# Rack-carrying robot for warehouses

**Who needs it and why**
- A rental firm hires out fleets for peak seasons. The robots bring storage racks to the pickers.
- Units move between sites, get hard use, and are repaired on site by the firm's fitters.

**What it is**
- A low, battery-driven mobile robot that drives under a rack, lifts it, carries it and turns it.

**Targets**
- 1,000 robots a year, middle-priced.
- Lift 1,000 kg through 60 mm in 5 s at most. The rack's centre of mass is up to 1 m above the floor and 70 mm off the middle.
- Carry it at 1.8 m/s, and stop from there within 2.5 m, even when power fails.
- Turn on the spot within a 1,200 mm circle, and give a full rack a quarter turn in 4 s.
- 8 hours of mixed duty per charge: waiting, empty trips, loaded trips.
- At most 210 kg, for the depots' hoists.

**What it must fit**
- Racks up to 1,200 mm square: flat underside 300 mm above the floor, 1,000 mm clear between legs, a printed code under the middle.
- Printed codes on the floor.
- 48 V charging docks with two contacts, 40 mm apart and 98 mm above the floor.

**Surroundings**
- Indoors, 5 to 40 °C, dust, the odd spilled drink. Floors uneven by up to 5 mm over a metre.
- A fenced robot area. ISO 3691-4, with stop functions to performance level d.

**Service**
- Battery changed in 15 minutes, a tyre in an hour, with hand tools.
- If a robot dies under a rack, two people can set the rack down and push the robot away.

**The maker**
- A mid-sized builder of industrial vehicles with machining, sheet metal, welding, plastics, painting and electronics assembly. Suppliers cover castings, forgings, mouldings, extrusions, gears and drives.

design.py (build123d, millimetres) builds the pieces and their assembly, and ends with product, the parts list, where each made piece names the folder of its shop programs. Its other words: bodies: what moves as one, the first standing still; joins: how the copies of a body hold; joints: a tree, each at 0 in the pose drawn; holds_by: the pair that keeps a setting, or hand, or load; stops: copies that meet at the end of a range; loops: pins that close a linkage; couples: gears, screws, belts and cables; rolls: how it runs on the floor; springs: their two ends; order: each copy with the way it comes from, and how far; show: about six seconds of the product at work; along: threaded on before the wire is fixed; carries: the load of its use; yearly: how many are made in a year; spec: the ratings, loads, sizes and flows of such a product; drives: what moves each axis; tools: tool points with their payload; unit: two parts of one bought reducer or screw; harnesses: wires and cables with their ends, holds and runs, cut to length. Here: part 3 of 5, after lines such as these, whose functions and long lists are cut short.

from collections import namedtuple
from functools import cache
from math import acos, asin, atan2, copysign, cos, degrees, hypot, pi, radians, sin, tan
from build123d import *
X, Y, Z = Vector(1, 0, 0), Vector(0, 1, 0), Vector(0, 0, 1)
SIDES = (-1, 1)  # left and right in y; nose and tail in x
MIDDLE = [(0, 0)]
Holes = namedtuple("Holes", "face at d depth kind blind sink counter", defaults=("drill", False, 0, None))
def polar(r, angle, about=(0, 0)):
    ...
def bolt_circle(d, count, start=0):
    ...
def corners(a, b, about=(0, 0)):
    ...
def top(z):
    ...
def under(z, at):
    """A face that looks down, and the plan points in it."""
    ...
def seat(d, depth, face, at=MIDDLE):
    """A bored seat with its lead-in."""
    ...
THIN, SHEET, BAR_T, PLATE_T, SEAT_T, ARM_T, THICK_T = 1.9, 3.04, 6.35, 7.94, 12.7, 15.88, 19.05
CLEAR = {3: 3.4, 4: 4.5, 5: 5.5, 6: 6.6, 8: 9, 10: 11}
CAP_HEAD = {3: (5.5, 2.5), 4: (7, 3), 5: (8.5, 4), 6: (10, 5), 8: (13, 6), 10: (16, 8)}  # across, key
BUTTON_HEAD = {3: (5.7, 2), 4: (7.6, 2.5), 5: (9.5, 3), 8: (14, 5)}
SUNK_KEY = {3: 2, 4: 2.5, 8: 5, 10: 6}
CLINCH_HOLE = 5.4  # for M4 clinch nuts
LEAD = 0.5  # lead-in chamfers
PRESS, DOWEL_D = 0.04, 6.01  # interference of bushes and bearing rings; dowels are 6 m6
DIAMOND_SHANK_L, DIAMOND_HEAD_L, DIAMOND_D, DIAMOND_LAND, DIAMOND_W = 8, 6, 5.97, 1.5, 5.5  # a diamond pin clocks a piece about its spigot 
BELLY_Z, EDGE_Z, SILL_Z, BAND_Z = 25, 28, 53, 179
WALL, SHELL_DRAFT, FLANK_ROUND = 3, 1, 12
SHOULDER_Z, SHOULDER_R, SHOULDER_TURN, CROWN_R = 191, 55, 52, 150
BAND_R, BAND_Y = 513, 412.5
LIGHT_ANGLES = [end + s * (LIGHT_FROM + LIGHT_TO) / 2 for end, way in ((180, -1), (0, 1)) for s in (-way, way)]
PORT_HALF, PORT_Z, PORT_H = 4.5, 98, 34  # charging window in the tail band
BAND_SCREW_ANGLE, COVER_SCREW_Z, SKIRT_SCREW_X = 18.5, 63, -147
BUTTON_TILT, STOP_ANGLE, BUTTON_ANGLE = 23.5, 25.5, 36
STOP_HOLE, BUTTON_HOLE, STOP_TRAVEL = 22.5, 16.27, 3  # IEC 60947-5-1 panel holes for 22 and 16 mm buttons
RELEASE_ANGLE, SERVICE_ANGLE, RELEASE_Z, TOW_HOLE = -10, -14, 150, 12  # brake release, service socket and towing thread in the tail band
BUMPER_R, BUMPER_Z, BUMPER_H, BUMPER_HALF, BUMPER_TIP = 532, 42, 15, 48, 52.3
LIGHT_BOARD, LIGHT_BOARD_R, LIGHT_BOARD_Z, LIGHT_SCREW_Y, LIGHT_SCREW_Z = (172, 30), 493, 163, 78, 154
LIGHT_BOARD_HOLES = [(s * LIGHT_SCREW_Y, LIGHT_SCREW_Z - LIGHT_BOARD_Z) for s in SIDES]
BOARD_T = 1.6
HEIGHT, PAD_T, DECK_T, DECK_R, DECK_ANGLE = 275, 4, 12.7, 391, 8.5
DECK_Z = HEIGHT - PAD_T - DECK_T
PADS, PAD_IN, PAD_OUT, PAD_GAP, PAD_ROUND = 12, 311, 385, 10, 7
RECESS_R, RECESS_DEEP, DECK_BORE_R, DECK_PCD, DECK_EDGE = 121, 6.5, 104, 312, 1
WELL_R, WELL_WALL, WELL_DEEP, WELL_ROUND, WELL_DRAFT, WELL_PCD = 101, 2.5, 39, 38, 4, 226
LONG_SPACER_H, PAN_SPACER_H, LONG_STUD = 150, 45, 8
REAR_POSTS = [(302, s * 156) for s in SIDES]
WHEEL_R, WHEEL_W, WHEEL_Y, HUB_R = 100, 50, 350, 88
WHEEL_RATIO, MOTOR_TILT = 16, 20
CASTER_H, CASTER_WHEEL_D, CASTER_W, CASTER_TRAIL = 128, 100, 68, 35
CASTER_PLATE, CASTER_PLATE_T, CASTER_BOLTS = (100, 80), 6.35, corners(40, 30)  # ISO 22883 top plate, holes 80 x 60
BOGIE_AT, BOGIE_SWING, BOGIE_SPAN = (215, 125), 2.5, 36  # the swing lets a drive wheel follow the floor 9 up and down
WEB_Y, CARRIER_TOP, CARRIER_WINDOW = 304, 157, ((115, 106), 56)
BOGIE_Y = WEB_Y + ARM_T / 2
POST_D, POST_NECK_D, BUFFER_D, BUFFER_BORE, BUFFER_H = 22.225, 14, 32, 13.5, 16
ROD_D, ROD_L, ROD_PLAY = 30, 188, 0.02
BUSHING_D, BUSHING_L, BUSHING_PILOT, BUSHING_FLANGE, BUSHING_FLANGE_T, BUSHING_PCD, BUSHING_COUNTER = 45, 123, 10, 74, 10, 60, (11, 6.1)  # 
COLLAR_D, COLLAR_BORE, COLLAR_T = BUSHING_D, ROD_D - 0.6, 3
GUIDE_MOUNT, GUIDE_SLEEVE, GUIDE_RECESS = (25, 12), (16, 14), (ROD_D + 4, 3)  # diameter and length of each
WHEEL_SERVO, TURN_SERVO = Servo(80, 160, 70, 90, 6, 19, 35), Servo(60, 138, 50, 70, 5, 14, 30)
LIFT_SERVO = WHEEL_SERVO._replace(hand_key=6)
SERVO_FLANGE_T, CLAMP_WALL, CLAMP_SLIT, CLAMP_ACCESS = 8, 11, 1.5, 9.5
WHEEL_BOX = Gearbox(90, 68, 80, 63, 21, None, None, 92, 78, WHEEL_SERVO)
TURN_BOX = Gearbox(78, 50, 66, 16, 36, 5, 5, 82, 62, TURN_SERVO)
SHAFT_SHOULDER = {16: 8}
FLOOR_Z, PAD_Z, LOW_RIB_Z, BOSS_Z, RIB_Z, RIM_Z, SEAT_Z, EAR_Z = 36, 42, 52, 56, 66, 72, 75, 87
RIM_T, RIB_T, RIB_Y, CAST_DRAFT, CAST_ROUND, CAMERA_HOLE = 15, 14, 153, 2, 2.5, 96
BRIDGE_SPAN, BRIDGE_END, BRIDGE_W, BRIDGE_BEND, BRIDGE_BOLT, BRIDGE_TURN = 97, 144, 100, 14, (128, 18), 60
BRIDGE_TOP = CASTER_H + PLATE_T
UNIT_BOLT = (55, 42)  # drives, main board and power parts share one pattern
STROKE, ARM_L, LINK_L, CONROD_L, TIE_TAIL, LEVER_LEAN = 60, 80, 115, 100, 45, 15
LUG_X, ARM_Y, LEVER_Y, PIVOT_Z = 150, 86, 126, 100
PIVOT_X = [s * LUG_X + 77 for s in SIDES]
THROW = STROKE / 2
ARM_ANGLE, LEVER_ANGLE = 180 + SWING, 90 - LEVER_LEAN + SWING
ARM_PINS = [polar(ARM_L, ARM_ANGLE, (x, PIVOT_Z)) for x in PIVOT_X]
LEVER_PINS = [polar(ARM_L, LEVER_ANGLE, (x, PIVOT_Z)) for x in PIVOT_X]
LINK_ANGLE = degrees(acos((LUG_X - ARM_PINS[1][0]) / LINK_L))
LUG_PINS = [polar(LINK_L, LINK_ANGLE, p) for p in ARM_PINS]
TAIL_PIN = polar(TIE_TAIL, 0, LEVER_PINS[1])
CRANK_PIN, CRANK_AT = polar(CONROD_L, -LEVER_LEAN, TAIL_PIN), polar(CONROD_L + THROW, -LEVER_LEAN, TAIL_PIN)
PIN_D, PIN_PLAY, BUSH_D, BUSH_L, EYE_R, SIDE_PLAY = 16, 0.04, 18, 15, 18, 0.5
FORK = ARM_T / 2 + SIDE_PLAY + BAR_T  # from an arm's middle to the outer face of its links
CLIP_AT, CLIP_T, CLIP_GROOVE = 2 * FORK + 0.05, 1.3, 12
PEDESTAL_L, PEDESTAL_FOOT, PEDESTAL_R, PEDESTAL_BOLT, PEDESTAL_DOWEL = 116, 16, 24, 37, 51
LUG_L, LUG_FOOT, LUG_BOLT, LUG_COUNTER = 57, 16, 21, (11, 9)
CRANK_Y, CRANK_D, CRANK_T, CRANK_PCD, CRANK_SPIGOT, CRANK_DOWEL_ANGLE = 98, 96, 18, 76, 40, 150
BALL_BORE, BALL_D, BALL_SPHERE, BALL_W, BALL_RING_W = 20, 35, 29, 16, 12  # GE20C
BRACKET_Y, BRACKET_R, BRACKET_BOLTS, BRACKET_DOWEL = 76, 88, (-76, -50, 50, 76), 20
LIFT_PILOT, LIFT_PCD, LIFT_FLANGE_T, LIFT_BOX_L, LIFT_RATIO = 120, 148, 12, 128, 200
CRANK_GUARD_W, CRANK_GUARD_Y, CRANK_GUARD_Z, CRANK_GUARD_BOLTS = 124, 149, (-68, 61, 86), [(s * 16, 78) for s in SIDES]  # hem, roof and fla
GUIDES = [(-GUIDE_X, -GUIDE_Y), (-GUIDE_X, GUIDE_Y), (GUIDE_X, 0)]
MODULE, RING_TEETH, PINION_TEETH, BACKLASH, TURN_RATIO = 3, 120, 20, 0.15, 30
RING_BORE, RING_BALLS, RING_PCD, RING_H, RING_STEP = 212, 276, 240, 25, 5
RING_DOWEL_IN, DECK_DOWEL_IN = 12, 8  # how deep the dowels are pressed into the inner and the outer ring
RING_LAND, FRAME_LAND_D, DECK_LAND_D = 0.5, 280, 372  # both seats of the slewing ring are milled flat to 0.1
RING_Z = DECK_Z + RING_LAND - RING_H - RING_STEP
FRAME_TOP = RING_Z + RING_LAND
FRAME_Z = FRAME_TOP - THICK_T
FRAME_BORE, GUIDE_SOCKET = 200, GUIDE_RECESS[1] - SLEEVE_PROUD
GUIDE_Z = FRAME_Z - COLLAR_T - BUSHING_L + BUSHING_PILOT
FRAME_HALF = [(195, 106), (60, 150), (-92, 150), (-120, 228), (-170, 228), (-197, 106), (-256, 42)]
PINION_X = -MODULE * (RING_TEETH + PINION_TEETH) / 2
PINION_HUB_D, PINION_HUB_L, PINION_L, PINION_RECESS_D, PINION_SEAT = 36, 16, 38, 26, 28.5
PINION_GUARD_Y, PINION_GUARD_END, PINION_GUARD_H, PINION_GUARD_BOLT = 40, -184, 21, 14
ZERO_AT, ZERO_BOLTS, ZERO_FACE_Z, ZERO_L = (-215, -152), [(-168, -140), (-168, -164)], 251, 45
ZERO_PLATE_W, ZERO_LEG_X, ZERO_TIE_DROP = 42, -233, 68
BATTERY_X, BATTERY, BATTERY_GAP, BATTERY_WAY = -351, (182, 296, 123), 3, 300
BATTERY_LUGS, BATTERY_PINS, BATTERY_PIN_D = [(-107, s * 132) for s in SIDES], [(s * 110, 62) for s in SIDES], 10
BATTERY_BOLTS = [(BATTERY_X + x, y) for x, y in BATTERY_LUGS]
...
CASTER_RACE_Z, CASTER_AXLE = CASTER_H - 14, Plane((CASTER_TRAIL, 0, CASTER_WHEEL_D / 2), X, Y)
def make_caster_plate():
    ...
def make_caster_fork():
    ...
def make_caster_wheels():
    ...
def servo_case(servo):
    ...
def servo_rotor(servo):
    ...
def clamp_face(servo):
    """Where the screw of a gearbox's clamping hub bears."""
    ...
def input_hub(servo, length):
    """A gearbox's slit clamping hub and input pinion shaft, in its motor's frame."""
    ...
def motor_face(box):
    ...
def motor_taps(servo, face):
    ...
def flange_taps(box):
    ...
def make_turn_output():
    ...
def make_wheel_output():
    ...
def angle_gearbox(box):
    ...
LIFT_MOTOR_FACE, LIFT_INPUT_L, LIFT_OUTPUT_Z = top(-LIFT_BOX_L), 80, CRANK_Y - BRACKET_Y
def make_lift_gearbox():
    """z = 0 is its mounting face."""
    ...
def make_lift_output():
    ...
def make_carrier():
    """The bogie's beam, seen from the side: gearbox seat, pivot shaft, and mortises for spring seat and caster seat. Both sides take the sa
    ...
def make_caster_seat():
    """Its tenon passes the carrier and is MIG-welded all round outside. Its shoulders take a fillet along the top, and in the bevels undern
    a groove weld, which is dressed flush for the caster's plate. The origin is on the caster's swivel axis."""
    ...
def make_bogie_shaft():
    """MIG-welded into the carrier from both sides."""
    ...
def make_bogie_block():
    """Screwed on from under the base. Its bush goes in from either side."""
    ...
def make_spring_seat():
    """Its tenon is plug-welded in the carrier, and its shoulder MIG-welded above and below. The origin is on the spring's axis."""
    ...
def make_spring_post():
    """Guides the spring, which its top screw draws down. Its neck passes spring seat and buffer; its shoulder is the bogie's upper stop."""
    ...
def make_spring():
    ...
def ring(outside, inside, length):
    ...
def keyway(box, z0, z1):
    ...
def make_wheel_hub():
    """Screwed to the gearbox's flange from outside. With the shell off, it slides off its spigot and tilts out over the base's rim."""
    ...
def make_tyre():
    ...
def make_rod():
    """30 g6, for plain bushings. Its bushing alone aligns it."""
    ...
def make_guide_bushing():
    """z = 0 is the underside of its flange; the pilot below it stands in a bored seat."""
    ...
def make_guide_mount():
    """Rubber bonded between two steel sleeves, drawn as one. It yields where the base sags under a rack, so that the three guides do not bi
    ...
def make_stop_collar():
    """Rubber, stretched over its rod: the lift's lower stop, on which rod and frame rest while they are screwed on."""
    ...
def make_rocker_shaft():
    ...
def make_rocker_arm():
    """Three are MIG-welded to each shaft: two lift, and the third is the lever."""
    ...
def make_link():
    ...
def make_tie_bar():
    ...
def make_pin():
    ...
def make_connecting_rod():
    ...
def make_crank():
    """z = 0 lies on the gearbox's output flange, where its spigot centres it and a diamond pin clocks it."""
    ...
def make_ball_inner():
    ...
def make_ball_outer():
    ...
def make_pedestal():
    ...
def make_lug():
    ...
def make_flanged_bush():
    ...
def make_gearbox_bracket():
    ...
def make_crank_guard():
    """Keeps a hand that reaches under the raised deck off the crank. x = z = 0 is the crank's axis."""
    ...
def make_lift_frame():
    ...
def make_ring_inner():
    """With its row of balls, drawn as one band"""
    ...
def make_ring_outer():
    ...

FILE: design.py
def make_pinion():
    with BuildPart() as part:
        extrude(gear_outline(PINION_TEETH, BACKLASH / 2, PINION_HUB_L), PINION_L - PINION_HUB_L, Z)
        round_bar(PINION_HUB_D, 0, PINION_HUB_L)
        bore(PINION_RECESS_D, PINION_SEAT, PINION_L)
        drill([seat(TURN_BOX.shaft, PINION_L, under(0, MIDDLE)[0])])
        keyway(TURN_BOX, 0, PINION_L)
    return part.part


def make_pinion_guard():
    """Fences the pinion and its nip, from the lift frame's nose to the ring's teeth. z = 0 is the frame's underside."""
    nose, low = FRAME_HALF[-1][0], THICK_T + 1
    half = [(PINION_GUARD_END, PINION_GUARD_Y), (nose - SHEET / 2, PINION_GUARD_Y)]
    with BuildPart() as part:
        folded([*half, *((x, -y) for x, y in reversed(half))], SHEET, SHEET, PINION_GUARD_H, top(low + PINION_GUARD_H / 2))
        block(nose - SHEET, nose, -PINION_GUARD_BOLT - 10, PINION_GUARD_BOLT + 10, 1, low)
        fillet(part.edges().filter_by(Axis.Y).group_by(Axis.X)[-1] + part.edges().filter_by(Axis.X).group_by(Axis.Z)[0], 4)
        drill([Holes(FRAME_NOSE_TAPS.face.offset(SHEET), FRAME_NOSE_TAPS.at, CLEAR[5], SHEET)])
    return part.part


def make_sensor_plate():
    """The sensor's lead is tied to its leg."""
    x, z = ZERO_LEG_X - SHEET / 2, SHEET / 2
    with BuildPart() as part:
        folded([(ZERO_BOLTS[0][0] + 9, z), (x, z), (x, -ZERO_TIE_DROP - 8)], SHEET, TRAY_BEND, ZERO_PLATE_W, Plane.XZ.offset(-ZERO_AT[1]))
        fillet(part.edges().filter_by(Axis.Z).group_by(Axis.X)[-1] + part.edges().filter_by(Axis.X).group_by(Axis.Z)[0], 5)
        tie_slots(Plane.YZ.offset(x), [(ZERO_AT[1], -ZERO_TIE_DROP)], 0)
        bore(CLEAR[5], 0, SHEET, ZERO_BOLTS)
        bore(12.5, 0, SHEET, [ZERO_AT])
    return part.part

def make_zero_sensor():
    with BuildPart() as part:
        round_bar(12, -38, 0)
        round_bar(9, -ZERO_L, 0)
    return part.part


# ---- Battery, electronics and their brackets


def tie_slots(face, places, across):
    """Two slots at each place, with a bridge for a cable tie between them."""
    with BuildSketch(face) as slots:
        with Locations(*(polar(s * 5, across, p) for p in places for s in SIDES)):
            SlotOverall(*TIE_SLOT, across + 90)
    extrude(slots.sketch, 2 * SHEET, both=True, mode=Mode.SUBTRACT)


def make_tray():
    """Roofs the battery, whose guide pins enter its back, and carries computer and converter. Its ears stand on two spacers."""
    x, low, high = TRAY_BACK + SHEET / 2, PAD_Z + SHEET / 2, TRAY_TOP - SHEET / 2
    (post_x, post_y), (ear_w, margin) = TRAY_POSTS[1], POST_EAR
    with BuildPart() as part:
        folded([(TRAY_BACK - TRAY_FOOT, low), (x, low), (x, high), (TRAY_FRONT, high)], SHEET, TRAY_BEND, TRAY_W)
        fillet([e for e in part.edges().filter_by(Axis.Z) if e.center().X < TRAY_BACK - TRAY_FOOT + 1], 4)
        block(post_x - ear_w / 2, post_x + ear_w / 2, -post_y - margin, post_y + margin, TRAY_TOP - SHEET, TRAY_TOP, 4)
        bore(CLEAR[5], PAD_Z, PAD_Z + SHEET, TRAY_BOLTS)
        bore(CLEAR[4], TRAY_TOP - SHEET, TRAY_TOP, TRAY_POSTS)
        bore(CLINCH_HOLE, TRAY_TOP - SHEET, TRAY_TOP, TRAY_TOP_NUTS)
        bore(BATTERY_PIN_D + 1, 0, SHEET, BATTERY_PINS, Plane((TRAY_BACK, 0, SILL_Z), Y, X))
        tie_slots(top(TRAY_TOP), TRAY_TIES + NOSE_TIES, 0)
    return part.part


def make_scanner_stand():
    """Carries scanner and speaker, and backs the notch in the nose band. Two milled pads and two countersunk screws give it its aim back when it is refitted."""
    x, z = STAND_X + SHEET / 2, SILL_Z + SHEET / 2
    with BuildPart() as part:
        folded([(STAND_X - STAND_FOOT, z), (x, z), (x, STAND_TOP)], SHEET, TRAY_BEND, STAND_W)
        fillet(part.edges().filter_by(Axis.Z).group_by(Axis.X)[0] + part.edges().filter_by(Axis.X).group_by(Axis.Z)[-1], 6)
        bore(CLEAR[3], 0, SHEET, [(y, SCANNER_Z + z) for y, z in SCANNER_BOLTS], STAND_FACE)
        bore(CLINCH_HOLE, 0, SHEET, SPEAKER_BOLTS, STAND_FACE)
        drill(STAND_HOLES)
    return part.part


def make_camera_bridge():
    with BuildPart() as part:
        folded(hat(CAMERA_SPAN, CAMERA_FOOT_BOLT[1] + 9, PAD_Z, CAMERA_Z, SHEET), SHEET, SHEET, CAMERA_BRIDGE_W, Plane.YZ)
        fillet([e for e in part.edges().filter_by(Axis.Z) if e.center().Z < PAD_Z + SHEET], 4)
        bore(CLEAR[5], PAD_Z, PAD_Z + SHEET, corners(*CAMERA_FOOT_BOLT))
        drill(CAMERA_BRIDGE_HOLES)
    return part.part


def make_vane():
    """Hangs from the lift frame, and clears one limit sensor just after the bottom and the other just before the top.
    Its slots let it be set to the middle of the sensors' forks."""
    with BuildPart() as part:
        z = FRAME_Z - THIN / 2
        folded([(VANE_Y, VANE_Z), (VANE_Y, z), (VANE_BOLTS[1][1] - VANE_SET - 8, z)], THIN, THIN, VANE_W, Plane.YZ.offset(VANE_X))
        with BuildSketch(top(FRAME_Z)):
            with Locations(*VANE_BOLTS):
                SlotCenterToCenter(2 * VANE_SET, CLEAR[4], 90)
        extrude(amount=-THIN, mode=Mode.SUBTRACT)
    return part.part


def make_harness_plate():
    with BuildPart() as part:
        x, z = HARNESS_X - THIN / 2, PAD_Z + THIN / 2
        folded([(x, HARNESS_Z + 13), (x, z), (HARNESS_BOLT_X + 9, z)], THIN, THIN, HARNESS_W, Plane.XZ.offset(-HARNESS_Y))
        fillet(part.edges().filter_by(Axis.X).group_by(Axis.Z)[-1], 6)
        bore(CLEAR[5], PAD_Z, PAD_Z + THIN, HARNESS_BOLTS)
        tie_slots(Plane.YZ.offset(HARNESS_X), [(y, HARNESS_Z) for y in HARNESS_STATIONS], 90)
    return part.part


def make_cable_stay():
    with BuildPart() as part:
        y, z = -THIN / 2, PAD_Z + THIN / 2
        folded([(y, STAY_Z + 13), (y, z), (STAY_FOOT + 9, z)], THIN, THIN, STAY_W, Plane.YZ)
        fillet(part.edges().filter_by(Axis.Y).group_by(Axis.Z)[-1], 6)
        bore(CLEAR[5], PAD_Z, PAD_Z + THIN, STAY_HOLES)
        tie_slots(Plane.XZ, [(0, STAY_Z)], 90)
    return part.part


def make_cable_arch():
    """Carries the harnesses over a wheel's gearbox in two lanes, on its ear the pan, and on the left the safety controller."""
    with BuildPart() as part:
        folded(hat(ARCH_SPAN, ARCH_BOLT + 9, PAD_Z, ARCH_Z, SHEET, ARCH_AT[0]), SHEET, SHEET, ARCH_W)
        fillet([e for e in part.edges().filter_by(Axis.Z) if e.center().Z < PAD_Z + SHEET], 4)
        block(ARCH_POST[0] - POST_EAR[0] / 2, ARCH_POST[0] + POST_EAR[0] / 2, ARCH_POST[1] - POST_EAR[1], 0, ARCH_Z - SHEET, ARCH_Z, 4)
        bore(CLEAR[5], PAD_Z, PAD_Z + SHEET, [(ARCH_AT[0] + s * ARCH_BOLT, 0) for s in SIDES])
        tie_slots(top(ARCH_Z), [(x, y - ARCH_AT[1]) for x in LANE_X for y in LANE_Y], 90)
        tie_slots(Plane.YZ.offset(ARCH_AT[0] - ARCH_SPAN), [(0, ARCH_TIE_Z)], 0)
        drill(ARCH_HOLES)
    return part.part


def make_drive_bracket():
    """Holds a servo drive upright on the base, clear of the bogie, and spreads its heat. y = 0 is the drive's seat."""
    (x, foot), y, z = DRIVE_FOOT_BOLTS[1], -SHEET / 2, PAD_Z + SHEET / 2
    with BuildPart() as part:
        folded([(y, DRIVE_Z + DRIVE_FLANGE_W / 2 + 1), (y, z), (foot + 9, z)], SHEET, TRAY_BEND, 2 * x + 18, Plane.YZ)
        chamfer(part.edges().filter_by(Axis.Y).group_by(Axis.Z)[-1], 20)
        bore(CLEAR[5], PAD_Z, PAD_Z + SHEET, DRIVE_FOOT_BOLTS)
        bore(CLINCH_HOLE, 0, SHEET, corners(*UNIT_BOLT, (0, DRIVE_Z)), Plane.XZ)
    return part.part


def make_board_cover():
    """Keeps tools and loose leads off the main board."""
    (length, width), (end, side) = MAIN_BOARD, COVER_NOTCHES
    with BuildPart() as part:
        with BuildSketch() as plan:
            Rectangle(length, width)
            with Locations(*((s * length / 2, 0) for s in SIDES)):
                Rectangle(2 * end[0], end[1], mode=Mode.SUBTRACT)
            with Locations(*((0, s * width / 2) for s in SIDES)):
                Rectangle(side[0], 2 * side[1], mode=Mode.SUBTRACT)
            fillet(plan.vertices(), 3)
        extrude(amount=WALL)
        bore(CLEAR[4], 0, WALL, corners(*UNIT_BOLT))
    return part.part


def make_charge_block():
    with BuildPart() as part:
        slab(*CHARGE_BLOCK[:2], 0, CHARGE_BLOCK[2])
        drill(CHARGE_HOLES)
    return part.part


def contact_profile():
    """From the end of its M8 stem to its face."""
    r = CONTACT_D / 2
    return [(3, -CONTACT_STEM), (4, 1 - CONTACT_STEM), (4, 0), (r, 0), (r, CONTACT_T)]


def make_charge_contact():
    with BuildPart() as part:
        turned([(0, -CONTACT_STEM), *contact_profile(), (0, CONTACT_T)])
    return part.part


# Sockets of the bought units: plug, mouth, way out and row.
PLUG_SIZE = {"XT90": (21, 10), "XT60": (15.5, 8.2), "SB50": (35.5, 16), "USB-A": (13, 6), "USB-C": (9, 3.4), "Mini-Fit 2": (9.6, 5.4),
             "Mega-Fit 2x1": (12.7, 7.3), "Mega-Fit 2x2": (12.7, 13), **{f"Micro-Fit 2x{n}": (3 * n + 0.9, 6.9) for n in (1, 2, 3, 4, 5, 12)},
             "JST XH 2": (7.3, 5.7), "JST XH 4": (12.3, 5.7), "JST PH 3": (7.8, 4.5), "JST PH 4": (9.8, 4.5)}
DRIVE_SOCKETS = {"in": ("XT90", (54, -15, 42), Z, X), "out": ("XT90", (0, -15, 42), Z, X), "resistor": ("Mega-Fit 2x1", (23, -15, 42), Z, X),
                 "io": ("Micro-Fit 2x5", (-79, 4, 20), -X, Y), "speed1": ("Micro-Fit 2x2", (58, 15, 42), Z, X), "speed2": ("Micro-Fit 2x2", (-79, -14, 20), -X, Y),
                 **{f"{use}{channel}": (plug, (x, y, 42), Z, X) for channel, y in ((1, 15), (2, -15))
                    for use, plug, x in (("m", "Mega-Fit 2x2", -35), ("e", "Micro-Fit 2x4", -53), ("b", "Micro-Fit 2x1", -67))}}
SAFETY_SOCKETS = {"io": ("Micro-Fit 2x12", (-SAFETY[0] / 2 - 1, 0, 16), -X, Y),
                  **{hand: ("Micro-Fit 2x2", (SAFETY[0] / 2 + 1, y, 16), X, Y) for hand, y in (("left", -11), ("right", 11))}}
BATTERY_SOCKETS = {"load": ("SB50", (-52, BATTERY[1] / 2, 99), Y, X), "charge": ("XT60", (-20, BATTERY[1] / 2, 99), Y, X),
                   "signal": ("Micro-Fit 2x2", (-68, -BATTERY[1] / 2, 109), -Y, X)}
COMPUTER_SOCKETS = {"up": ("USB-A", (COMPUTER[0] / 2 + 2, -22, 14), X, Y), "down": ("USB-A", (COMPUTER[0] / 2 + 2, -46, 14), X, Y),
                    "power": ("Micro-Fit 2x2", (-22, -COMPUTER[1] / 2 - 4, 18), -Y, X)}
CONVERTER_SOCKETS = {"in": ("Mini-Fit 2", (0, CONVERTER[1] / 2 + 4, 18), Y, X), "out": ("Micro-Fit 2x1", (-CONVERTER[0] / 2 - 4, 0, 18), -X, Y)}
FUSE_SOCKETS = {"logic": ("Mini-Fit 2", (-12, 0, 34), Z, Y)}
CAMERA_SOCKETS = {"usb": ("USB-C", (-20, 0, 12), -X, Y)}
SCANNER_SOCKETS = {"io": ("Micro-Fit 2x4", (-4, -42, 14), -Y, X)}
SPEAKER_SOCKETS = {"in": ("JST XH 2", (0, 26, 14), Y, X)}
LIMIT_SOCKETS = {"io": ("JST PH 3", (-12, 0, 4), -X, Y)}
STOP_SOCKETS = {"io": ("JST XH 4", (0, 0, -32), -Z, X)}
BUTTON_SOCKETS = {"io": ("JST XH 2", (0, 0, -24), -Z, X)}
RELEASE_SOCKETS = {"io": ("Micro-Fit 2x3", (0, 0, -28), -Z, X)}
SERVICE_SOCKETS = {"io": ("JST PH 4", (0, 0, -20), -Z, X)}
FUSE_STUDS, CONTACTOR_STUDS, FUSE_STUD_Z, CONTACTOR_STUD_Z = corners(12, 25), [(0, s * 13) for s in SIDES], 32, 58
FUSE_LUGS, CONTACTOR_LUGS = (-50, 180, 0, 110), (205, 10)  # the way in which each stud's wire leaves
TERMINAL_T = 1  # a ring terminal under its nut


def sockets(table):
    for plug, at, out, row in table.values():
        (length, width), mouth = PLUG_SIZE[plug], Plane(at, row, out)
        for margin, depth, mode in ((3, 8, Mode.ADD), (0.4, 6, Mode.SUBTRACT)):
            with BuildSketch(mouth) as shroud:
                Rectangle(length + margin, width + margin)
            extrude(shroud.sketch, -depth, mode=mode)
        if width > 8:
            round_bar(0.3 * length, -6, 0, [(s * 0.2 * length, 0) for s in SIDES], mouth)  # contacts


def studs(at, z):
    round_bar(13, z - 6, z, at)
    round_bar(6, z, z + 10, at)


def finned_case(size, flange, bolts, fins):
    """A case on a 3 mm mounting flange, with that many grooves in its lid."""
    slab(*flange, 0, UNIT_FLANGE_T, 4)
    slab(*size[:2], 0, size[2], 3)
    bore(CLEAR[4], 0, UNIT_FLANGE_T, bolts)
    if fins:
        with BuildSketch(top(size[2])) as grooves:
            with GridLocations(0, size[1] / (fins + 1), 1, fins):
                Rectangle(size[0], size[1] / (fins + 1) / 2)
        extrude(grooves.sketch, -5, mode=Mode.SUBTRACT)


def make_battery():
    with BuildPart() as part:
        slab(*BATTERY[:2], 0, BATTERY[2], 5)
        fillet(part.edges().group_by(Axis.Z)[-1], 3)
        for x, y in BATTERY_LUGS:
            block(x - 8, 0, y - 10, y + 10, 0, UNIT_FLANGE_T, 4)
        bore(CLEAR[5], 0, UNIT_FLANGE_T, BATTERY_LUGS)
        round_bar(BATTERY_PIN_D, 0, 10, BATTERY_PINS, Plane.YZ.offset(BATTERY[0] / 2))
        chamfer(part.edges().group_by(Axis.X)[-1], 3)
        sockets(BATTERY_SOCKETS)
    return part.part


def make_servo_drive():
    with BuildPart() as part:
        finned_case(DRIVE_CASE, (DRIVE_CASE[0], DRIVE_FLANGE_W), corners(*UNIT_BOLT), 0)
        block(*RELIEF_X, -RELIEF_T / 2, RELIEF_T / 2, 0, RELIEF_END)
        fillet(part.edges().filter_by(Axis.Y).group_by(Axis.Z)[-1], 6)
        for *at, lean in RELIEF_TIES.values():
            tie_slots(Plane.XZ, [at], lean)
        sockets(DRIVE_SOCKETS)
    return part.part


def make_brake_resistor():
    with BuildPart() as part:
        finned_case(RESISTOR, (RESISTOR[0], RESISTOR_FLANGE_W), corners(*RESISTOR_BOLT), 5)
    return part.part


def make_safety_controller():
    with BuildPart() as part:
        finned_case(SAFETY, (2 * SAFETY_BOLT + 10, SAFETY[1]), [(s * SAFETY_BOLT, 0) for s in SIDES], 0)
        sockets(SAFETY_SOCKETS)
    return part.part


def make_stud_cap():
    """Pushed onto a stud's end, over its nut and ring terminal, whose insulated barrel leaves toward +x."""
    with BuildPart() as part:
        turned([(6.5, 0), (8, 0), (8, 9), (5, 12), (0, 12), (0, 10), (2.9, 10), (2.9, 6.5), (6.5, 6.5)])
        block(0, 9, -3.5, 3.5, 0, 6, mode=Mode.SUBTRACT)
    return part.part


def make_computer():
    with BuildPart() as part:
        finned_case(COMPUTER, (COMPUTER[0], 2 * COMPUTER_BOLT[1] + 12), corners(*COMPUTER_BOLT), 13)
        sockets(COMPUTER_SOCKETS)
        round_bar(SMA_D, 0, 8, ANTENNAS, ANTENNA_FACE)
    return part.part


def make_antenna():
    with BuildPart() as part:
        turned([(0, 8), (SMA_D / 2, 8), (SMA_D / 2, 0), (5, 0), (5, 16), (3.5, 66), (2, 68), (0, 68)])
    return part.part


def make_converter():
    with BuildPart() as part:
        finned_case(CONVERTER, (2 * CONVERTER_BOLT[0] + 12, CONVERTER[1]), corners(*CONVERTER_BOLT), 7)
        sockets(CONVERTER_SOCKETS)
    return part.part


def make_fuse_block():
    with BuildPart() as part:
        finned_case((48, 72, 28), (48, 96), [(0, s * UNIT_BOLT[1]) for s in SIDES], 0)
        studs(FUSE_STUDS, FUSE_STUD_Z)
        block(4, 20, -11, 11, 28, 38, 2)  # fuse cover
        sockets(FUSE_SOCKETS)
    return part.part


def make_contactor():
    with BuildPart() as part:
        finned_case((30, 64, 10), (30, 96), [(0, s * UNIT_BOLT[1]) for s in SIDES], 0)
        round_bar(CONTACTOR_D, 0, CONTACTOR_STUD_Z - 3)
        slab(40, 2, 0, CONTACTOR_STUD_Z + 10)  # barrier
        studs(CONTACTOR_STUDS, CONTACTOR_STUD_Z)
    return part.part


SCANNER_TAPS = Holes(Plane.YZ.offset(SCANNER_BACK), SCANNER_BOLTS, 3, 7, "tap")
CAMERA_TAPS = Holes(top(CAMERA_FRONT), corners(CAMERA_POST, CAMERA_POST), 3, 7, "tap")


def make_scanner():
    with BuildPart() as part:
        slab(50, 76, 0, 32, 4)
        block(0, SCANNER_BACK, -38, 38, 0, 68, 4)
        with BuildSketch(top(32)):
            Ellipse(26, 34)
            split(bisect_by=Plane.YZ.offset(5), keep=Keep.BOTTOM)
        extrude(amount=31)
        slab(50, 76, 63, 68, 4)
        block(-8, 6, -SCANNER_W / 2, SCANNER_W / 2, 24, 68, 3)
        round_bar(6, -10, 0, SCANNER_LAMPS, Plane.YZ)
        sockets(SCANNER_SOCKETS)
        drill([SCANNER_TAPS])
    return part.part


def make_speaker():
    with BuildPart() as part:
        slab(*[2 * SPEAKER_BOLT + 12] * 2, 0, UNIT_FLANGE_T, 6)
        turned([(0, 0), (24, 0), (24, 24), (21, 24), (7, 17), (0, 20)])
        bore(CLEAR[4], 0, UNIT_FLANGE_T, corners(SPEAKER_BOLT, SPEAKER_BOLT))
        sockets(SPEAKER_SOCKETS)
    return part.part


def make_camera():
    """Looks along +z from its mounting face; four posts round the lens take the ring light."""
    with BuildPart() as part:
        slab(36, 36, 0, 22, 3)
        for x, y in CAMERA_EARS:
            block(x - 5, x + 5, min(y - 5, 0), max(y + 5, 0), 0, UNIT_FLANGE_T, 3)
        turned([(0, 22), (9, 22), (9, 36), (10, 36), (10, 44), (8, 44), (6, 42), (0, 43)])
        round_bar(6, 22, CAMERA_FRONT, CAMERA_TAPS.at)
        bore(CLEAR[3], 0, UNIT_FLANGE_T, CAMERA_EARS)
        sockets(CAMERA_SOCKETS)
        drill([CAMERA_TAPS])
    return part.part


def make_limit_sensor():
    """A slotted photoelectric sensor; z = 0 is its mounting face and the fork opens to +x."""
    slot = -VANE_Y - CAMERA_SPAN - SHEET
    with BuildPart() as part:
        slab(8, 2 * LIMIT_BOLT + 7, 0, UNIT_FLANGE_T, 2)
        block(-8, 20, -4, 4, 0, slot + 7)
        block(7, 20, -4, 4, slot - 2.5, slot + 2.5, mode=Mode.SUBTRACT)
        bore(CLEAR[3], 0, UNIT_FLANGE_T, [(0, s * LIMIT_BOLT) for s in SIDES])
        sockets(LIMIT_SOCKETS)
    return part.part


def make_stop_switch():
    """z = 0 is the panel's face."""
    with BuildPart() as part:
        turned([(0, -28), (10, -28), (10, -16), (11, -16), (11, 0), (14, 0), (14, 2), (5, 2), (5, -4), (7, -4), (7, -7 - STOP_TRAVEL), (0, -7 - STOP_TRAVEL)])
        sockets(STOP_SOCKETS)
    return part.part


def make_stop_head():
    low = 2 + STOP_TRAVEL
    with BuildPart() as part:
        turned([(0, -7), (6.95, -7), (6.95, -4), (4.95, -4), (4.95, low), (15, low), (15, low - 0.6), (19.5, low - 0.6), (19.5, 11), (12, 12), (11, 11), (9, 11), (8, 12), (0, 12)])
        fillet(part.edges().filter_by(GeomType.CIRCLE).group_by(SortBy.RADIUS)[-1].sort_by(Axis.Z)[-1], 3)
    return part.part


def push_button(proud):
    with BuildPart() as part:
        turned([(0, -20), (7.5, -20), (7.5, -13), (8, -13), (8, 0), (10.5, 0), (10.5, 1), (8.5, 2.5), (6.5, 2.5), (6.5, 1.5), (6, 1.5), (6, proud - 0.5), (5, proud), (0, proud)])
        sockets(BUTTON_SOCKETS)
    return part.part


def make_release_button():
    """Its collar stands over the button, so that a knock does not press it."""
    with BuildPart() as part:
        turned([(0, -24), (10, -24), (10, -14), (11, -14), (11, 0), (14, 0), (14, 5), (13, 6), (10.5, 6), (10.5, 3), (0, 3)])
        sockets(RELEASE_SOCKETS)
    return part.part


def make_service_socket():
    with BuildPart() as part:
        turned([(0, -16), (7.5, -16), (7.5, -11), (8, -11), (8, 0), (10, 0), (10, 3), (7.5, 3), (7.5, 8), (6, 8), (6, 1), (4, 1), (4, 7), (0, 7)])
        bore(1.2, 1, 7, bolt_circle(5, 4, 45))
        sockets(SERVICE_SOCKETS)
    return part.part


def make_main_board():
    with BuildPart() as part:
        slab(*MAIN_BOARD, 0, BOARD_T, 4)
        bore(4.3, 0, BOARD_T, corners(*UNIT_BOLT))
    return part.part


def make_light_board():
    with BuildPart() as part:
        slab(*LIGHT_BOARD, 0, BOARD_T, 2)
        bore(3.2, 0, BOARD_T, LIGHT_BOARD_HOLES)
    return part.part


def make_ring_light():
    with BuildPart() as part:
        add(ring(RING_LIGHT_D, RING_LIGHT_BORE, BOARD_T))
        bore(3.2, 0, BOARD_T, CAMERA_TAPS.at)
    return part.part


# ---- Standard parts


@cache
def make_screw(name):
    """A screw by its standard name; the face that bears is at z = 0 and the shank points to -z."""
    standard, size = name.split()
    d, length = (float(v) for v in size.lstrip("M").split("x"))
    tip = min(0.12 * d, 0.6)
    shank = [(0, -length), (d / 2 - tip, -length), (d / 2, tip - length)]
    if standard == "ISO4762":
        (across, key), high = CAP_HEAD[d], d
        head = [(d / 2, 0), (across / 2, 0), (across / 2, 0.9 * d), (0.45 * across, d)]
    elif standard == "ISO7380":
        (across, key), high = BUTTON_HEAD[d], 0.55 * d
        head = [(d / 2, 0), (across / 2, 0), (across / 2, 0.15 * high), (0.45 * across, 0.45 * high), (0.35 * across, 0.8 * high), (0.22 * across, high)]
    elif standard == "ISO10642":
        key, high = SUNK_KEY[d], 0
        head = [(d / 2, -0.62 * d), (1.12 * d, 0)]
    else:
        shank, key, high = [(0, -length), (0.3, -length), (d / 2, 0.8 * d - length)], 2, 2.4
        head = [(d / 2, 0), (2.75, 0), (2.75, 1.4), (1.8, high)]
    with BuildPart() as part:
        turned([*shank, *head, (0, high)])
        hexagon(key, high - 0.4 * d, high, Mode.SUBTRACT)
    return part.part


def nut(d, across, high):
    with BuildPart() as part:
        hexagon(across, 0, high)
        bore(d, 0, high)
    return part.part


def dowel(length):
    with BuildPart() as part:
        round_bar(DOWEL_D, 0, length)
        chamfer(part.edges().filter_by(GeomType.CIRCLE), 0.6)
    return part.part


def make_diamond_pin():
    """Its round shank stands on z = 0. The head below is relieved along x, which points at the spigot or round dowel, and bears on two lands."""
    r, end = DIAMOND_D / 2, -DIAMOND_HEAD_L
    land = polar(r, degrees(acos(DIAMOND_LAND / DIAMOND_D)))
    tip = land[1] * DIAMOND_W / (DIAMOND_W - DIAMOND_LAND)
    with BuildPart() as part:
        turned([(0, end), (r - LEAD, end), (r, end + LEAD), (r, 0), (0, 0)])
        with BuildSketch():
            Polygon((DIAMOND_W / 2, 0), (0, tip), (-DIAMOND_W / 2, 0), (0, -tip), align=None)
        extrude(amount=end, mode=Mode.INTERSECT)
        round_bar(DOWEL_D, 0, DIAMOND_SHANK_L)
        chamfer(part.edges().sort_by(Axis.Z)[-1], LEAD)
    return part.part


def make_e_clip():
    with BuildPart() as part:
        add(ring(23, CLIP_GROOVE, CLIP_T))
        block(0, 12, -5.1, 5.1, 0, CLIP_T, mode=Mode.SUBTRACT)
    return part.part


def make_clinch_nut():
    with BuildPart() as part:
        turned([(2, -0.9), (CLINCH_HOLE / 2, -0.9), (CLINCH_HOLE / 2, 0), (3.95, 0), (3.95, 2), (2, 2)])
    return part.part


def make_tie_mount():
    side, high = TIE_MOUNT
    with BuildPart() as part:
        slab(side, side, 0, 1, 1)
        slab(7, 5, 0, high)
        slab(4, side, 1, high - 1, mode=Mode.SUBTRACT)
    return part.part


def spacer(length, stud):
    with BuildPart() as part:
        hexagon(7, 0, length)
        round_bar(4, -stud, 0)
        bore(4, length - 8, length)
    return part.part


# ---- Places


def place(at, z=Z, x=None):
    return Plane(at, x or (Y if abs(Vector(z).X) > 0.99 else X), z).location


def axis_of(frame):
    return Plane(frame).z_dir


def upright(at, y, angle=0):
    """A flat piece standing across y at (x, z), from y toward -y, turned by angle from +x toward +z."""
    return place((at[0], y, at[1]), -Y) * Rot(0, 0, angle)


def across(at, y, way):
    return place((at[0], y, at[1]), Y * way)


def spots(frames, at, z):
    return [frame * Pos(*p, z) for frame in frames for p in at]


def mouths(frames, holes, z=0):
    return spots([frame * holes.face.location for frame in frames], holes.at, z)


HERE, FLIP = [Location()], Rot(180, 0, 0)
END_FRAMES = [Rot(0, 0, end) for end in ENDS]
CASTERS = [Pos(*p) for p in CASTER_SPOTS]
CASTER_MOUNTS = BRIDGES + [caster * Rot(0, 0, 90 - 90 * s) for caster, s in zip(CASTERS[2:], SIDES)]
WHEEL_BOXES = [place((0, s * WEB_Y, WHEEL_R), Y * s, X.rotate(Axis.Y, -MOTOR_TILT)) for s in SIDES]
WHEEL_INPUTS = [box * motor_face(WHEEL_BOX).location for box in WHEEL_BOXES]
WHEEL_MOTORS = [face * Rot(0, 0, 90 + 90 * s) for face, s in zip(WHEEL_INPUTS, SIDES)]
WHEEL_OUTPUTS = [place((0, s * WEB_Y, WHEEL_R), Y * s, -Z) for s in SIDES]
WHEELS = spots(WHEEL_OUTPUTS, MIDDLE, WHEEL_Y - WHEEL_W / 2 - WEB_Y)
BOGIE_BLOCKS = [upright(BOGIE_AT, y + THICK_T / 2) for _, y in BOGIE_FEET]
BOGIE_BUSHES = [across(BOGIE_AT, y - s * THICK_T / 2, s) for (_, y), s in zip(BOGIE_FEET, 2 * SIDES)]
SPRING_SEATS = [Location((*at, SPRING_SEAT_Z), 90 - 90 * s) for at, s in zip(SPRING_SPOTS, SIDES)]
BUSHINGS = spots(HERE, GUIDES, GUIDE_Z)
PEDESTALS = [place((x, s * (RIB_Y + THICK_T / 2), PIVOT_Z), Y * -s, X * s) for x in PIVOT_X for s in SIDES]
ARMS = [upright((x, PIVOT_Z), y + ARM_T / 2, a) for x in PIVOT_X for y, a in ((-ARM_Y, ARM_ANGLE), (ARM_Y, ARM_ANGLE), (LEVER_Y, LEVER_ANGLE))]
LINKS = [upright(p, s * ARM_Y + y, LINK_ANGLE) for p in ARM_PINS for s in SIDES for y in (BAR_T - FORK, FORK)]
LUGS = [upright(p, s * ARM_Y + ARM_T / 2, 180) for p in LUG_PINS for s in SIDES]
PINS = [across(p, s * (ARM_Y - FORK), s) for p in ARM_PINS + LUG_PINS for s in SIDES] + [across(p, LEVER_Y - FORK, 1) for p in (*LEVER_PINS, TAIL_PIN)]
CONROD = upright(CRANK_PIN, LEVER_Y + ARM_T / 2, 180 - LEVER_LEAN)
BRACKET = upright(CRANK_AT, BRACKET_Y + THICK_T)
LIFT_BOX = across(CRANK_AT, BRACKET_Y, 1)
LIFT_INPUT = LIFT_BOX * LIFT_MOTOR_FACE.location
LIFT_MOTOR = LIFT_INPUT * Rot(0, 0, -90)
LIFT_OUTPUT = LIFT_BOX * Rot(0, 0, 180 + LEVER_LEAN)
CRANK = LIFT_OUTPUT * Pos(0, 0, LIFT_OUTPUT_Z)
FRAME = Pos(0, 0, FRAME_Z)
TURN_BOX_AT = Location((PINION_X, 0, FRAME_Z), 90)
TURN_INPUT = TURN_BOX_AT * motor_face(TURN_BOX).location
TURN_MOTOR = TURN_INPUT * Rot(0, 0, -90)
TURN_OUTPUT = Location((PINION_X, 0, FRAME_Z), -(DECK_ANGLE + 180 / RING_TEETH) * RING_TEETH / PINION_TEETH)
PINION = TURN_OUTPUT * Pos(0, 0, SHAFT_SHOULDER[TURN_BOX.shaft])
DECK = Location((0, 0, DECK_Z), DECK_ANGLE)
WELL = DECK * Pos(0, 0, DECK_T - RECESS_DEEP)
CAMERAS = [Pos(0, 0, CAMERA_Z), Pos(0, 0, CAMERA_Z - SHEET) * FLIP]
RING_LIGHTS = [camera * Location((0, 0, CAMERA_FRONT), turn) for camera, turn in zip(CAMERAS, (0, 180))]
LIMITS = spots([LIMIT_FACE.location], [(LIMIT_X, z) for z in LIMIT_Z], 0)
BOARD_BAY, POWER_BAY = spots(BRIDGES, MIDDLE, BRIDGE_TOP)
BOARD = BOARD_BAY * Pos(0, 0, SPACER_H)
BOARD_COVER = BOARD * Pos(0, 0, BOARD_T + SPACER_H)
FUSE_BLOCK, CONTACTOR = spots([POWER_BAY], [(s * UNIT_BOLT[0], 0) for s in SIDES], 0)
STUDS = [*(FUSE_BLOCK * Location((*at, FUSE_STUD_Z), a) for at, a in zip(FUSE_STUDS, FUSE_LUGS)),
         *(CONTACTOR * Location((*at, CONTACTOR_STUD_Z), a) for at, a in zip(CONTACTOR_STUDS, CONTACTOR_LUGS))]
DRIVES = [place((DRIVE_X, s * DRIVE_Y, DRIVE_Z), Y * -s, -X) for s in SIDES]
SAFETY_ON = Pos(SAFETY_AT[0], -SAFETY_AT[1], ARCH_Z)
SHELL_TABS = [place((0, j * (BAND_Y - 1.5 * WALL), 0), Y * -i, X * i) for i, j in corners(1, 1)]
BATTERY_AT, SCANNER = Pos(BATTERY_X, 0, SILL_Z), Pos(SCANNER_X, 0, SCANNER_Z)
COMPUTER_ON, CONVERTER_ON = spots(HERE, [COMPUTER_AT, CONVERTER_AT], TRAY_TOP)
SPEAKER, RESISTOR_ON = place((STAND_X, *SPEAKER_AT), -X, -Z), Pos(*RESISTOR_AT, PAD_Z)

RELEASE, SERVICE = (radial(BAND_R, a, RELEASE_Z).location for a in (RELEASE_ANGLE, SERVICE_ANGLE))
LIGHTS = [place((*polar(LIGHT_BOARD_R - BOARD_T, a), LIGHT_BOARD_Z), (*polar(1, a), 0), (*polar(1, a + 90), 0)) for a in LIGHT_ANGLES]
BUMPERS = spots(END_FRAMES, MIDDLE, BUMPER_Z)
STOPS, BUTTONS = [stop_seat(end).location for end in ENDS], [shoulder(end + BUTTON_ANGLE).location for end in ENDS]
CONTACTS = [place((CHARGE_X + CHARGE_BLOCK[0] / 2, s * CONTACT_Y, PORT_Z), X) for s in SIDES]
CONTACT_NUTS = spots(CONTACTS, MIDDLE, -CHARGE_BLOCK[0] - 4)
TIE_MOUNTS = [*(Location((*polar(MOUNT_R, a), RIM_Z), a + 90) for a in (-35, -18, 16, 29, 209, 151)),
              Pos(*FLOOR_MOUNT, PAD_Z), place((CRANK_AT[0] - 52, CRANK_GUARD_Y + SHEET, CRANK_AT[1] + 15), Y, Z), Location((-22, -50, CAMERA_Z), 90),
              *(Pos(DRIVE_X + x, 24 - DRIVE_Y, DRIVE_Z + DRIVE_CASE[1] / 2) for x in (5, 60)), POWER_BAY * Pos(15, -40)]


def nut_drop(width, outer_r=CROWN_R):
    """From a cover's face to the far side of a 3 mm panel nut that bears inside its curve."""
    r = outer_r - WALL
    return outer_r - (r ** 2 - (width / 2) ** 2) ** 0.5 + 3.03


# Each kind of screw: its standard and its places. Machine screws are of class 10.9, the cover screws stainless.
# Those that clamp ABS have a dry nylon locking patch, as liquid threadlocker cracks ABS. All others that go into metal
# are set with medium-strength threadlocker. Neither is drawn
SCREWS = {
    "Caster screw": ("ISO7380 M8x14", [p * FLIP for p in spots(CASTER_MOUNTS, CASTER_BOLTS, CASTER_H - CASTER_PLATE_T)]),
    "Bridge screw": ("ISO4762 M8x25", spots(BRIDGES, corners(*BRIDGE_BOLT), BOSS_Z + PLATE_T)),
    "Bogie screw": ("ISO10642 M10x50", mouths(HERE, BASE_JIG_HOLES[1])),
    "Post screw": ("ISO10642 M8x30", mouths(HERE, BASE_JIG_HOLES[2])),
    "Spring screw": ("ISO4762 M8x25", spots(HERE, SPRING_SPOTS, PAD_Z + POST_L + 3)),
    "Bushing screw": ("ISO4762 M6x16", spots(BUSHINGS, bolt_circle(BUSHING_PCD, 4, 45), BUSHING_FLANGE_T - BUSHING_COUNTER[1])),
    "Wheel gearbox screw": ("ISO4762 M6x30", mouths(WHEEL_BOXES, flange_taps(WHEEL_BOX), ARM_T)),
    "Motor screw": ("ISO4762 M6x20", mouths([*WHEEL_MOTORS, LIFT_MOTOR], motor_taps(WHEEL_SERVO, top(0)), SERVO_FLANGE_T)),
    "Clamp screw": ("ISO4762 M5x12", [p * clamp_face(servo).location for p, servo in zip([*WHEEL_INPUTS, LIFT_INPUT, TURN_INPUT], (WHEEL_SERVO, WHEEL_SERVO, LIFT_SERVO, TURN_SERVO))]),
    "Wheel screw": ("ISO4762 M6x40", spots(WHEELS, WHEEL_BOLTS, HUB_BOSS[1])),
    "Pedestal screw": ("ISO4762 M10x35", mouths(HERE, BASE_HOLES[4], PEDESTAL_FOOT)),
    "Bracket screw": ("ISO10642 M10x50", mouths(HERE, BASE_JIG_HOLES[0])),
    "Lift gearbox screw": ("ISO4762 M10x30", [p * FLIP for p in spots([LIFT_BOX], bolt_circle(LIFT_PCD, 6), -LIFT_FLANGE_T)]),
    "Crank screw": ("ISO4762 M8x20", spots([CRANK], CRANK_BOLTS, CRANK_T - M8_COUNTER[1])),
    "Crank pin screw": ("ISO7380 M8x12", spots([CRANK], [(THROW, 0)], CRANK_SHOULDER + BALL_W + 2)),
    "Guard screw": ("ISO4762 M5x12", mouths([BRACKET], BRACKET_HOLES[2], SHEET) + mouths([FRAME], FRAME_NOSE_TAPS, SHEET)),
    "Lug screw": ("ISO4762 M6x20", spots([FRAME], LUG_BOLTS, THICK_T - LUG_COUNTER[1])),
    "Guide screw": ("ISO7380 M8x25", spots([FRAME], GUIDES, GUIDE_SOCKET + GUIDE_SLEEVE[1])),
    "Turn gearbox screw": ("ISO4762 M6x25", spots([FRAME], TURN_BOLTS, THICK_T - M6_COUNTER[1])),
    "Turn motor screw": ("ISO4762 M5x16", mouths([TURN_MOTOR], motor_taps(TURN_SERVO, top(0)), SERVO_FLANGE_T)),
    "Pinion screw": ("ISO4762 M5x12", spots([PINION], MIDDLE, PINION_SEAT + 1.5)),
    "Ring screw": ("ISO4762 M8x30", spots(HERE, RING_BOLTS, RING_Z + RING_H - M8_COUNTER[1])),
    "Sensor plate screw": ("ISO4762 M5x14", spots(HERE, ZERO_BOLTS, FRAME_TOP + SHEET)),
    "Vane screw": ("ISO4762 M4x10", mouths([FRAME], FRAME_JIG_HOLES[1], THIN)),
    "Deck screw": ("ISO10642 M8x25", spots([DECK], DECK_BOLTS, DECK_T)),
    "Zero target screw": ("ISO4762 M5x6", mouths([DECK], DECK_JIG_HOLES[1])),
    "Well screw": ("ISO7380 M3x8", spots([WELL], WELL_BOLTS, WELL_WALL)),
    "Camera screw": ("ISO4762 M3x6", spots(CAMERAS, CAMERA_EARS, UNIT_FLANGE_T)),
    "Ring light screw": ("ISO7380 M3x6", mouths(CAMERAS, CAMERA_TAPS, BOARD_T)),
    "Limit screw": ("ISO4762 M3x6", mouths(HERE, CAMERA_BRIDGE_HOLES[1], UNIT_FLANGE_T)),
    "Camera bridge screw": ("ISO4762 M5x12", spots(HERE, corners(*CAMERA_FOOT_BOLT), PAD_Z + SHEET)),
    "Harness screw": ("ISO4762 M5x12", spots(HERE, HARNESS_BOLTS + STAY_BOLTS, PAD_Z + THIN)),
    "Battery screw": ("ISO4762 M5x12", spots(HERE, BATTERY_BOLTS, SILL_Z + UNIT_FLANGE_T)),
    "Tray screw": ("ISO4762 M5x12", spots(HERE, TRAY_BOLTS, PAD_Z + SHEET)),
    "Tray unit screw": ("ISO4762 M4x8", spots(HERE, TRAY_TOP_NUTS, TRAY_TOP + UNIT_FLANGE_T)),
    "Stand screw": ("ISO10642 M4x12", mouths(HERE, STAND_HOLES[0])),
    "Speaker screw": ("ISO4762 M4x8", spots([SPEAKER], corners(SPEAKER_BOLT, SPEAKER_BOLT), UNIT_FLANGE_T)),
    "Scanner screw": ("ISO7380 M3x8", mouths([SCANNER], SCANNER_TAPS, SHEET)),
    "Unit screw": ("ISO4762 M4x8", spots([POWER_BAY, *DRIVES], corners(*UNIT_BOLT), UNIT_FLANGE_T)),
    "Board screw": ("ISO4762 M4x8", spots([BOARD_COVER], corners(*UNIT_BOLT), WALL)),
    "Arch screw": ("ISO4762 M5x12", spots(HERE, ARCH_BOLTS, PAD_Z + SHEET)),
    "Drive bracket screw": ("ISO4762 M5x12", spots(HERE, DRIVE_BRACKET_BOLTS, PAD_Z + SHEET)),
    "Controller screw": ("ISO4762 M4x8", spots([SAFETY_ON], [(s * SAFETY_BOLT, 0) for s in SIDES], UNIT_FLANGE_T)),
    "Resistor screw": ("ISO4762 M4x12", spots([RESISTOR_ON], corners(*RESISTOR_BOLT), UNIT_FLANGE_T)),
    "Pan screw": ("ISO7380 M4x10", mouths([Pos(0, 0, PAN_Z)], PAN_HOLES[0])),
    "Charge block screw": ("ISO4762 M5x35", mouths([Pos(CHARGE_X, 0, SEAT_Z)], CHARGE_HOLES[0], -CHARGE_HOLES[0].counter[1])),
    "Channel screw": ("ISO10642 M3x8", [bumper * holes.face.location for bumper in BUMPERS for holes in CHANNEL_HOLES[:-1]]),
    "Light screw": ("TAPPING 2.9x9.5", [p * FLIP for p in spots(LIGHTS, LIGHT_BOARD_HOLES, 0)]),
    "Cover screw": ("ISO7380 M5x12", [radial(BAND_R, a, COVER_SCREW_Z).location for a in BAND_SCREW_ANGLES] + [skirt(s).location for s in SIDES]),
    "Corner screw": ("ISO7380 M4x12", [face.location for face in corner_faces()]),
}


def copies(piece, places):
    return [p * piece for p in places]


def screws(kind):
    return copies(make_screw(SCREWS[kind][0]), SCREWS[kind][1])


if __name__ == "__main__":
    assembly = Compound(children=[
        Location() * make_base(),  # Base-1
        *copies(make_caster_bridge(), BRIDGES),  # Caster bridge
        *copies(make_caster_plate(), CASTER_MOUNTS),  # Caster plate
        *copies(make_caster_fork(), CASTERS),  # Caster fork
        *copies(make_caster_wheels(), [c * CASTER_AXLE.location for c in CASTERS]),  # Caster wheels
        *copies(make_rod(), spots([FRAME], GUIDES, GUIDE_SOCKET - ROD_L)),  # Rod
        *copies(make_guide_bushing(), BUSHINGS),  # Guide bushing
        *copies(make_stop_collar(), spots([FRAME], GUIDES, -COLLAR_T)),  # Stop collar
        *copies(make_guide_mount(), spots([FRAME], GUIDES, GUIDE_SOCKET)),  # Guide mount
        *copies(make_carrier(), [upright((0, 0), s * BOGIE_Y + ARM_T / 2) for s in SIDES]),  # Carrier
        *copies(make_caster_seat(), spots(CASTER_MOUNTS[2:], MIDDLE, CASTER_H)),  # Caster seat
        *copies(make_bogie_shaft(), [across(BOGIE_AT, s * BOGIE_Y, 1) for s in SIDES]),  # Bogie shaft
        *copies(make_bogie_block(), BOGIE_BLOCKS),  # Bogie block
        *copies(make_spring_seat(), SPRING_SEATS),  # Spring seat
        *copies(make_spring_post(), spots(HERE, SPRING_SPOTS, PAD_Z)),  # Spring post
        *copies(ring(BUFFER_D, BUFFER_BORE, BUFFER_H), spots(HERE, SPRING_SPOTS, PAD_Z)),  # Buffer
        *copies(make_spring(), spots(SPRING_SEATS, MIDDLE, SEAT_T)),  # Spring
        *copies(ring(35, 8.4, 3), spots(HERE, SPRING_SPOTS, PAD_Z + POST_L)),  # Spring cap
        *copies(angle_gearbox(WHEEL_BOX), WHEEL_BOXES),  # Wheel gearbox
        *copies(make_wheel_output(), WHEEL_OUTPUTS),  # Wheel gearbox output
        *copies(input_hub(WHEEL_SERVO, WHEEL_BOX.adapter - 7), WHEEL_INPUTS),  # Wheel gearbox input
        *copies(servo_case(WHEEL_SERVO), WHEEL_MOTORS),  # Wheel motor
        *copies(servo_rotor(WHEEL_SERVO), WHEEL_MOTORS),  # Wheel rotor
        *copies(make_wheel_hub(), WHEELS),  # Wheel hub
        *copies(make_tyre(), WHEELS),  # Tyre
        *copies(make_diamond_pin(), spots(WHEELS, [WHEEL_DOWEL], HUB_BOSS[0])),  # Wheel dowel
        *copies(make_pedestal(), PEDESTALS),  # Pedestal
        *copies(make_flanged_bush(), [p * Pos(0, 0, THICK_T) * FLIP for p in PEDESTALS] + BOGIE_BUSHES),  # Flanged bush
        *copies(dowel(20), mouths(HERE, BASE_HOLES[5], -10) + mouths(HERE, BASE_HOLES[6], -10)),  # Base dowel
        *copies(make_diamond_pin(), [p * FLIP for holes in BASE_DIAMOND_HOLES for p in mouths(HERE, holes)]),  # Base diamond pin
        *copies(make_rocker_shaft(), [across((x, PIVOT_Z), 0, 1) for x in PIVOT_X]),  # Rocker shaft
        *copies(make_rocker_arm(), ARMS),  # Rocker arm
        *copies(make_link(), LINKS),  # Link
        *copies(make_tie_bar(), [upright(LEVER_PINS[0], LEVER_Y + y) for y in (BAR_T - FORK, FORK)]),  # Tie bar
        *copies(ring(BUSH_D + PRESS, PIN_D, BUSH_L), spots(spots(ARMS, [(ARM_L, 0)], 0) + LUGS + [CONROD * Pos(CONROD_L, 0)], MIDDLE, (ARM_T - BUSH_L) / 2)),  # Bush
        *copies(make_pin(), PINS),  # Pin
        *copies(make_e_clip(), [p * Location((0, 0, CLIP_AT), 180) for p in PINS]),  # Clip
        CONROD * make_connecting_rod(),  # Connecting rod-1
        across(CRANK_PIN, LEVER_Y, 1) * make_ball_outer(),  # Spherical bearing outer-1
        across(CRANK_PIN, LEVER_Y, 1) * make_ball_inner(),  # Spherical bearing inner-1
        CRANK * make_crank(),  # Crank-1
        CRANK * Location((*CRANK_DOWEL, 0), CRANK_DOWEL_ANGLE) * make_diamond_pin(),  # Crank dowel-1
        CRANK * Pos(THROW, 0, CRANK_SHOULDER + BALL_W) * ring(24, 8.4, 2),  # Crank washer-1
        BRACKET * make_gearbox_bracket(),  # Gearbox bracket-1
        Pos(CRANK_AT[0], 0, CRANK_AT[1]) * make_crank_guard(),  # Crank guard-1
        LIFT_BOX * make_lift_gearbox(),  # Lift gearbox-1
        LIFT_OUTPUT * make_lift_output(),  # Lift gearbox output-1
        LIFT_INPUT * input_hub(LIFT_SERVO, LIFT_INPUT_L),  # Lift gearbox input-1
        LIFT_MOTOR * servo_case(LIFT_SERVO),  # Lift motor-1
        LIFT_MOTOR * servo_rotor(LIFT_SERVO),  # Lift rotor-1
        FRAME * make_lift_frame(),  # Lift frame-1
        *copies(make_lug(), LUGS),  # Lug
        Location() * make_vane(),  # Vane-1
        Pos(0, 0, FRAME_TOP) * make_sensor_plate(),  # Sensor plate-1
        Pos(*ZERO_AT, ZERO_FACE_Z) * make_zero_sensor(),  # Zero sensor-1
        *copies(nut(12, 17, 4), [Pos(*ZERO_AT, FRAME_TOP + z) for z in (-4, SHEET)]),  # Sensor nut
        TURN_BOX_AT * angle_gearbox(TURN_BOX),  # Turn gearbox-1
        TURN_OUTPUT * make_turn_output(),  # Turn gearbox output-1
        TURN_INPUT * input_hub(TURN_SERVO, TURN_BOX.adapter - 7),  # Turn gearbox input-1
        TURN_MOTOR * servo_case(TURN_SERVO),  # Turn motor-1
        TURN_MOTOR * servo_rotor(TURN_SERVO),  # Turn rotor-1
        PINION * make_pinion(),  # Pinion-1
        FRAME * make_pinion_guard(),  # Pinion guard-1
        PINION * Pos(0, 0, PINION_SEAT) * ring(22, 5.3, 1.5),  # Pinion washer-1
        Pos(0, 0, RING_Z) * make_ring_inner(),  # Slewing ring inner-1
        Location((0, 0, RING_Z), DECK_ANGLE) * make_ring_outer(),  # Slewing ring outer-1
        *copies(dowel(20), [p * FLIP for p in spots(HERE, RING_DOWELS, RING_Z + RING_DOWEL_IN)]),  # Ring dowel
        *copies(dowel(14), spots([DECK], DECK_DOWELS, RING_LAND - DECK_DOWEL_IN)),  # Deck dowel
        DECK * make_deck(),  # Deck-1
        *copies(make_pad(), [DECK * Location((0, 0, DECK_T), (k + 0.5) * 360 / PADS) for k in range(PADS)]),  # Pad
        WELL * make_camera_well(),  # Camera well-1
        WELL * Pos(0, 0, -WELL_DEEP) * make_window(),  # Window-1
        Location() * make_camera_bridge(),  # Camera bridge-1
        *copies(make_camera(), CAMERAS),  # Camera
        *copies(make_ring_light(), RING_LIGHTS),  # Ring light
        *copies(make_limit_sensor(), LIMITS),  # Limit sensor
        Location() * make_harness_plate(),  # Harness plate-1
        *copies(make_cable_stay(), STAYS),  # Cable stay
        *copies(make_cable_arch(), ARCHES),  # Cable arch
        BATTERY_AT * make_battery(),  # Battery-1
        Location() * make_tray(),  # Tray-1
        *copies(make_clinch_nut(), [Pos(*p, TRAY_TOP - SHEET) * FLIP for p in TRAY_TOP_NUTS] + spots([STAND_FACE.location], SPEAKER_BOLTS, SHEET)),  # Clinch nut
        COMPUTER_ON * make_computer(),  # Computer-1
        *copies(make_antenna(), spots([COMPUTER_ON * ANTENNA_FACE.location], ANTENNAS, 0)),  # Antenna
        CONVERTER_ON * make_converter(),  # Converter-1
        Location() * make_scanner_stand(),  # Scanner stand-1
        SCANNER * make_scanner(),  # Scanner-1
        SPEAKER * make_speaker(),  # Speaker-1
        FUSE_BLOCK * make_fuse_block(),  # Fuse block-1

        CONTACTOR * make_contactor(),  # Contactor-1
        *copies(make_drive_bracket(), DRIVE_BRACKETS),  # Drive bracket
        *copies(make_clinch_nut(), [p * FLIP for p in spots(DRIVES, corners(*UNIT_BOLT), -SHEET)]),  # Clinch nut
        *copies(make_servo_drive(), DRIVES),  # Servo drive
        SAFETY_ON * make_safety_controller(),  # Safety controller-1
        RESISTOR_ON * make_brake_resistor(),  # Brake resistor-1
        *copies(spacer(SPACER_H, 6), spots([BOARD_BAY], corners(*UNIT_BOLT), 0) + spots([BOARD], corners(*UNIT_BOLT), BOARD_T)),  # Spacer
        BOARD * make_main_board(),  # Main board-1
        BOARD_COVER * make_board_cover(),  # Board cover-1
        *copies(spacer(LONG_SPACER_H, LONG_STUD), spots(HERE, TRAY_POSTS, PAD_Z) + spots(HERE, REAR_POSTS, PAN_Z - LONG_SPACER_H)),  # Long spacer
        *copies(spacer(PAN_SPACER_H, LONG_STUD), spots(HERE, PAN_POSTS, TRAY_TOP)),  # Pan spacer
        Pos(0, 0, PAN_Z) * make_pan(),  # Pan-1
        Pos(CHARGE_X, 0, SEAT_Z) * make_charge_block(),  # Charge block-1
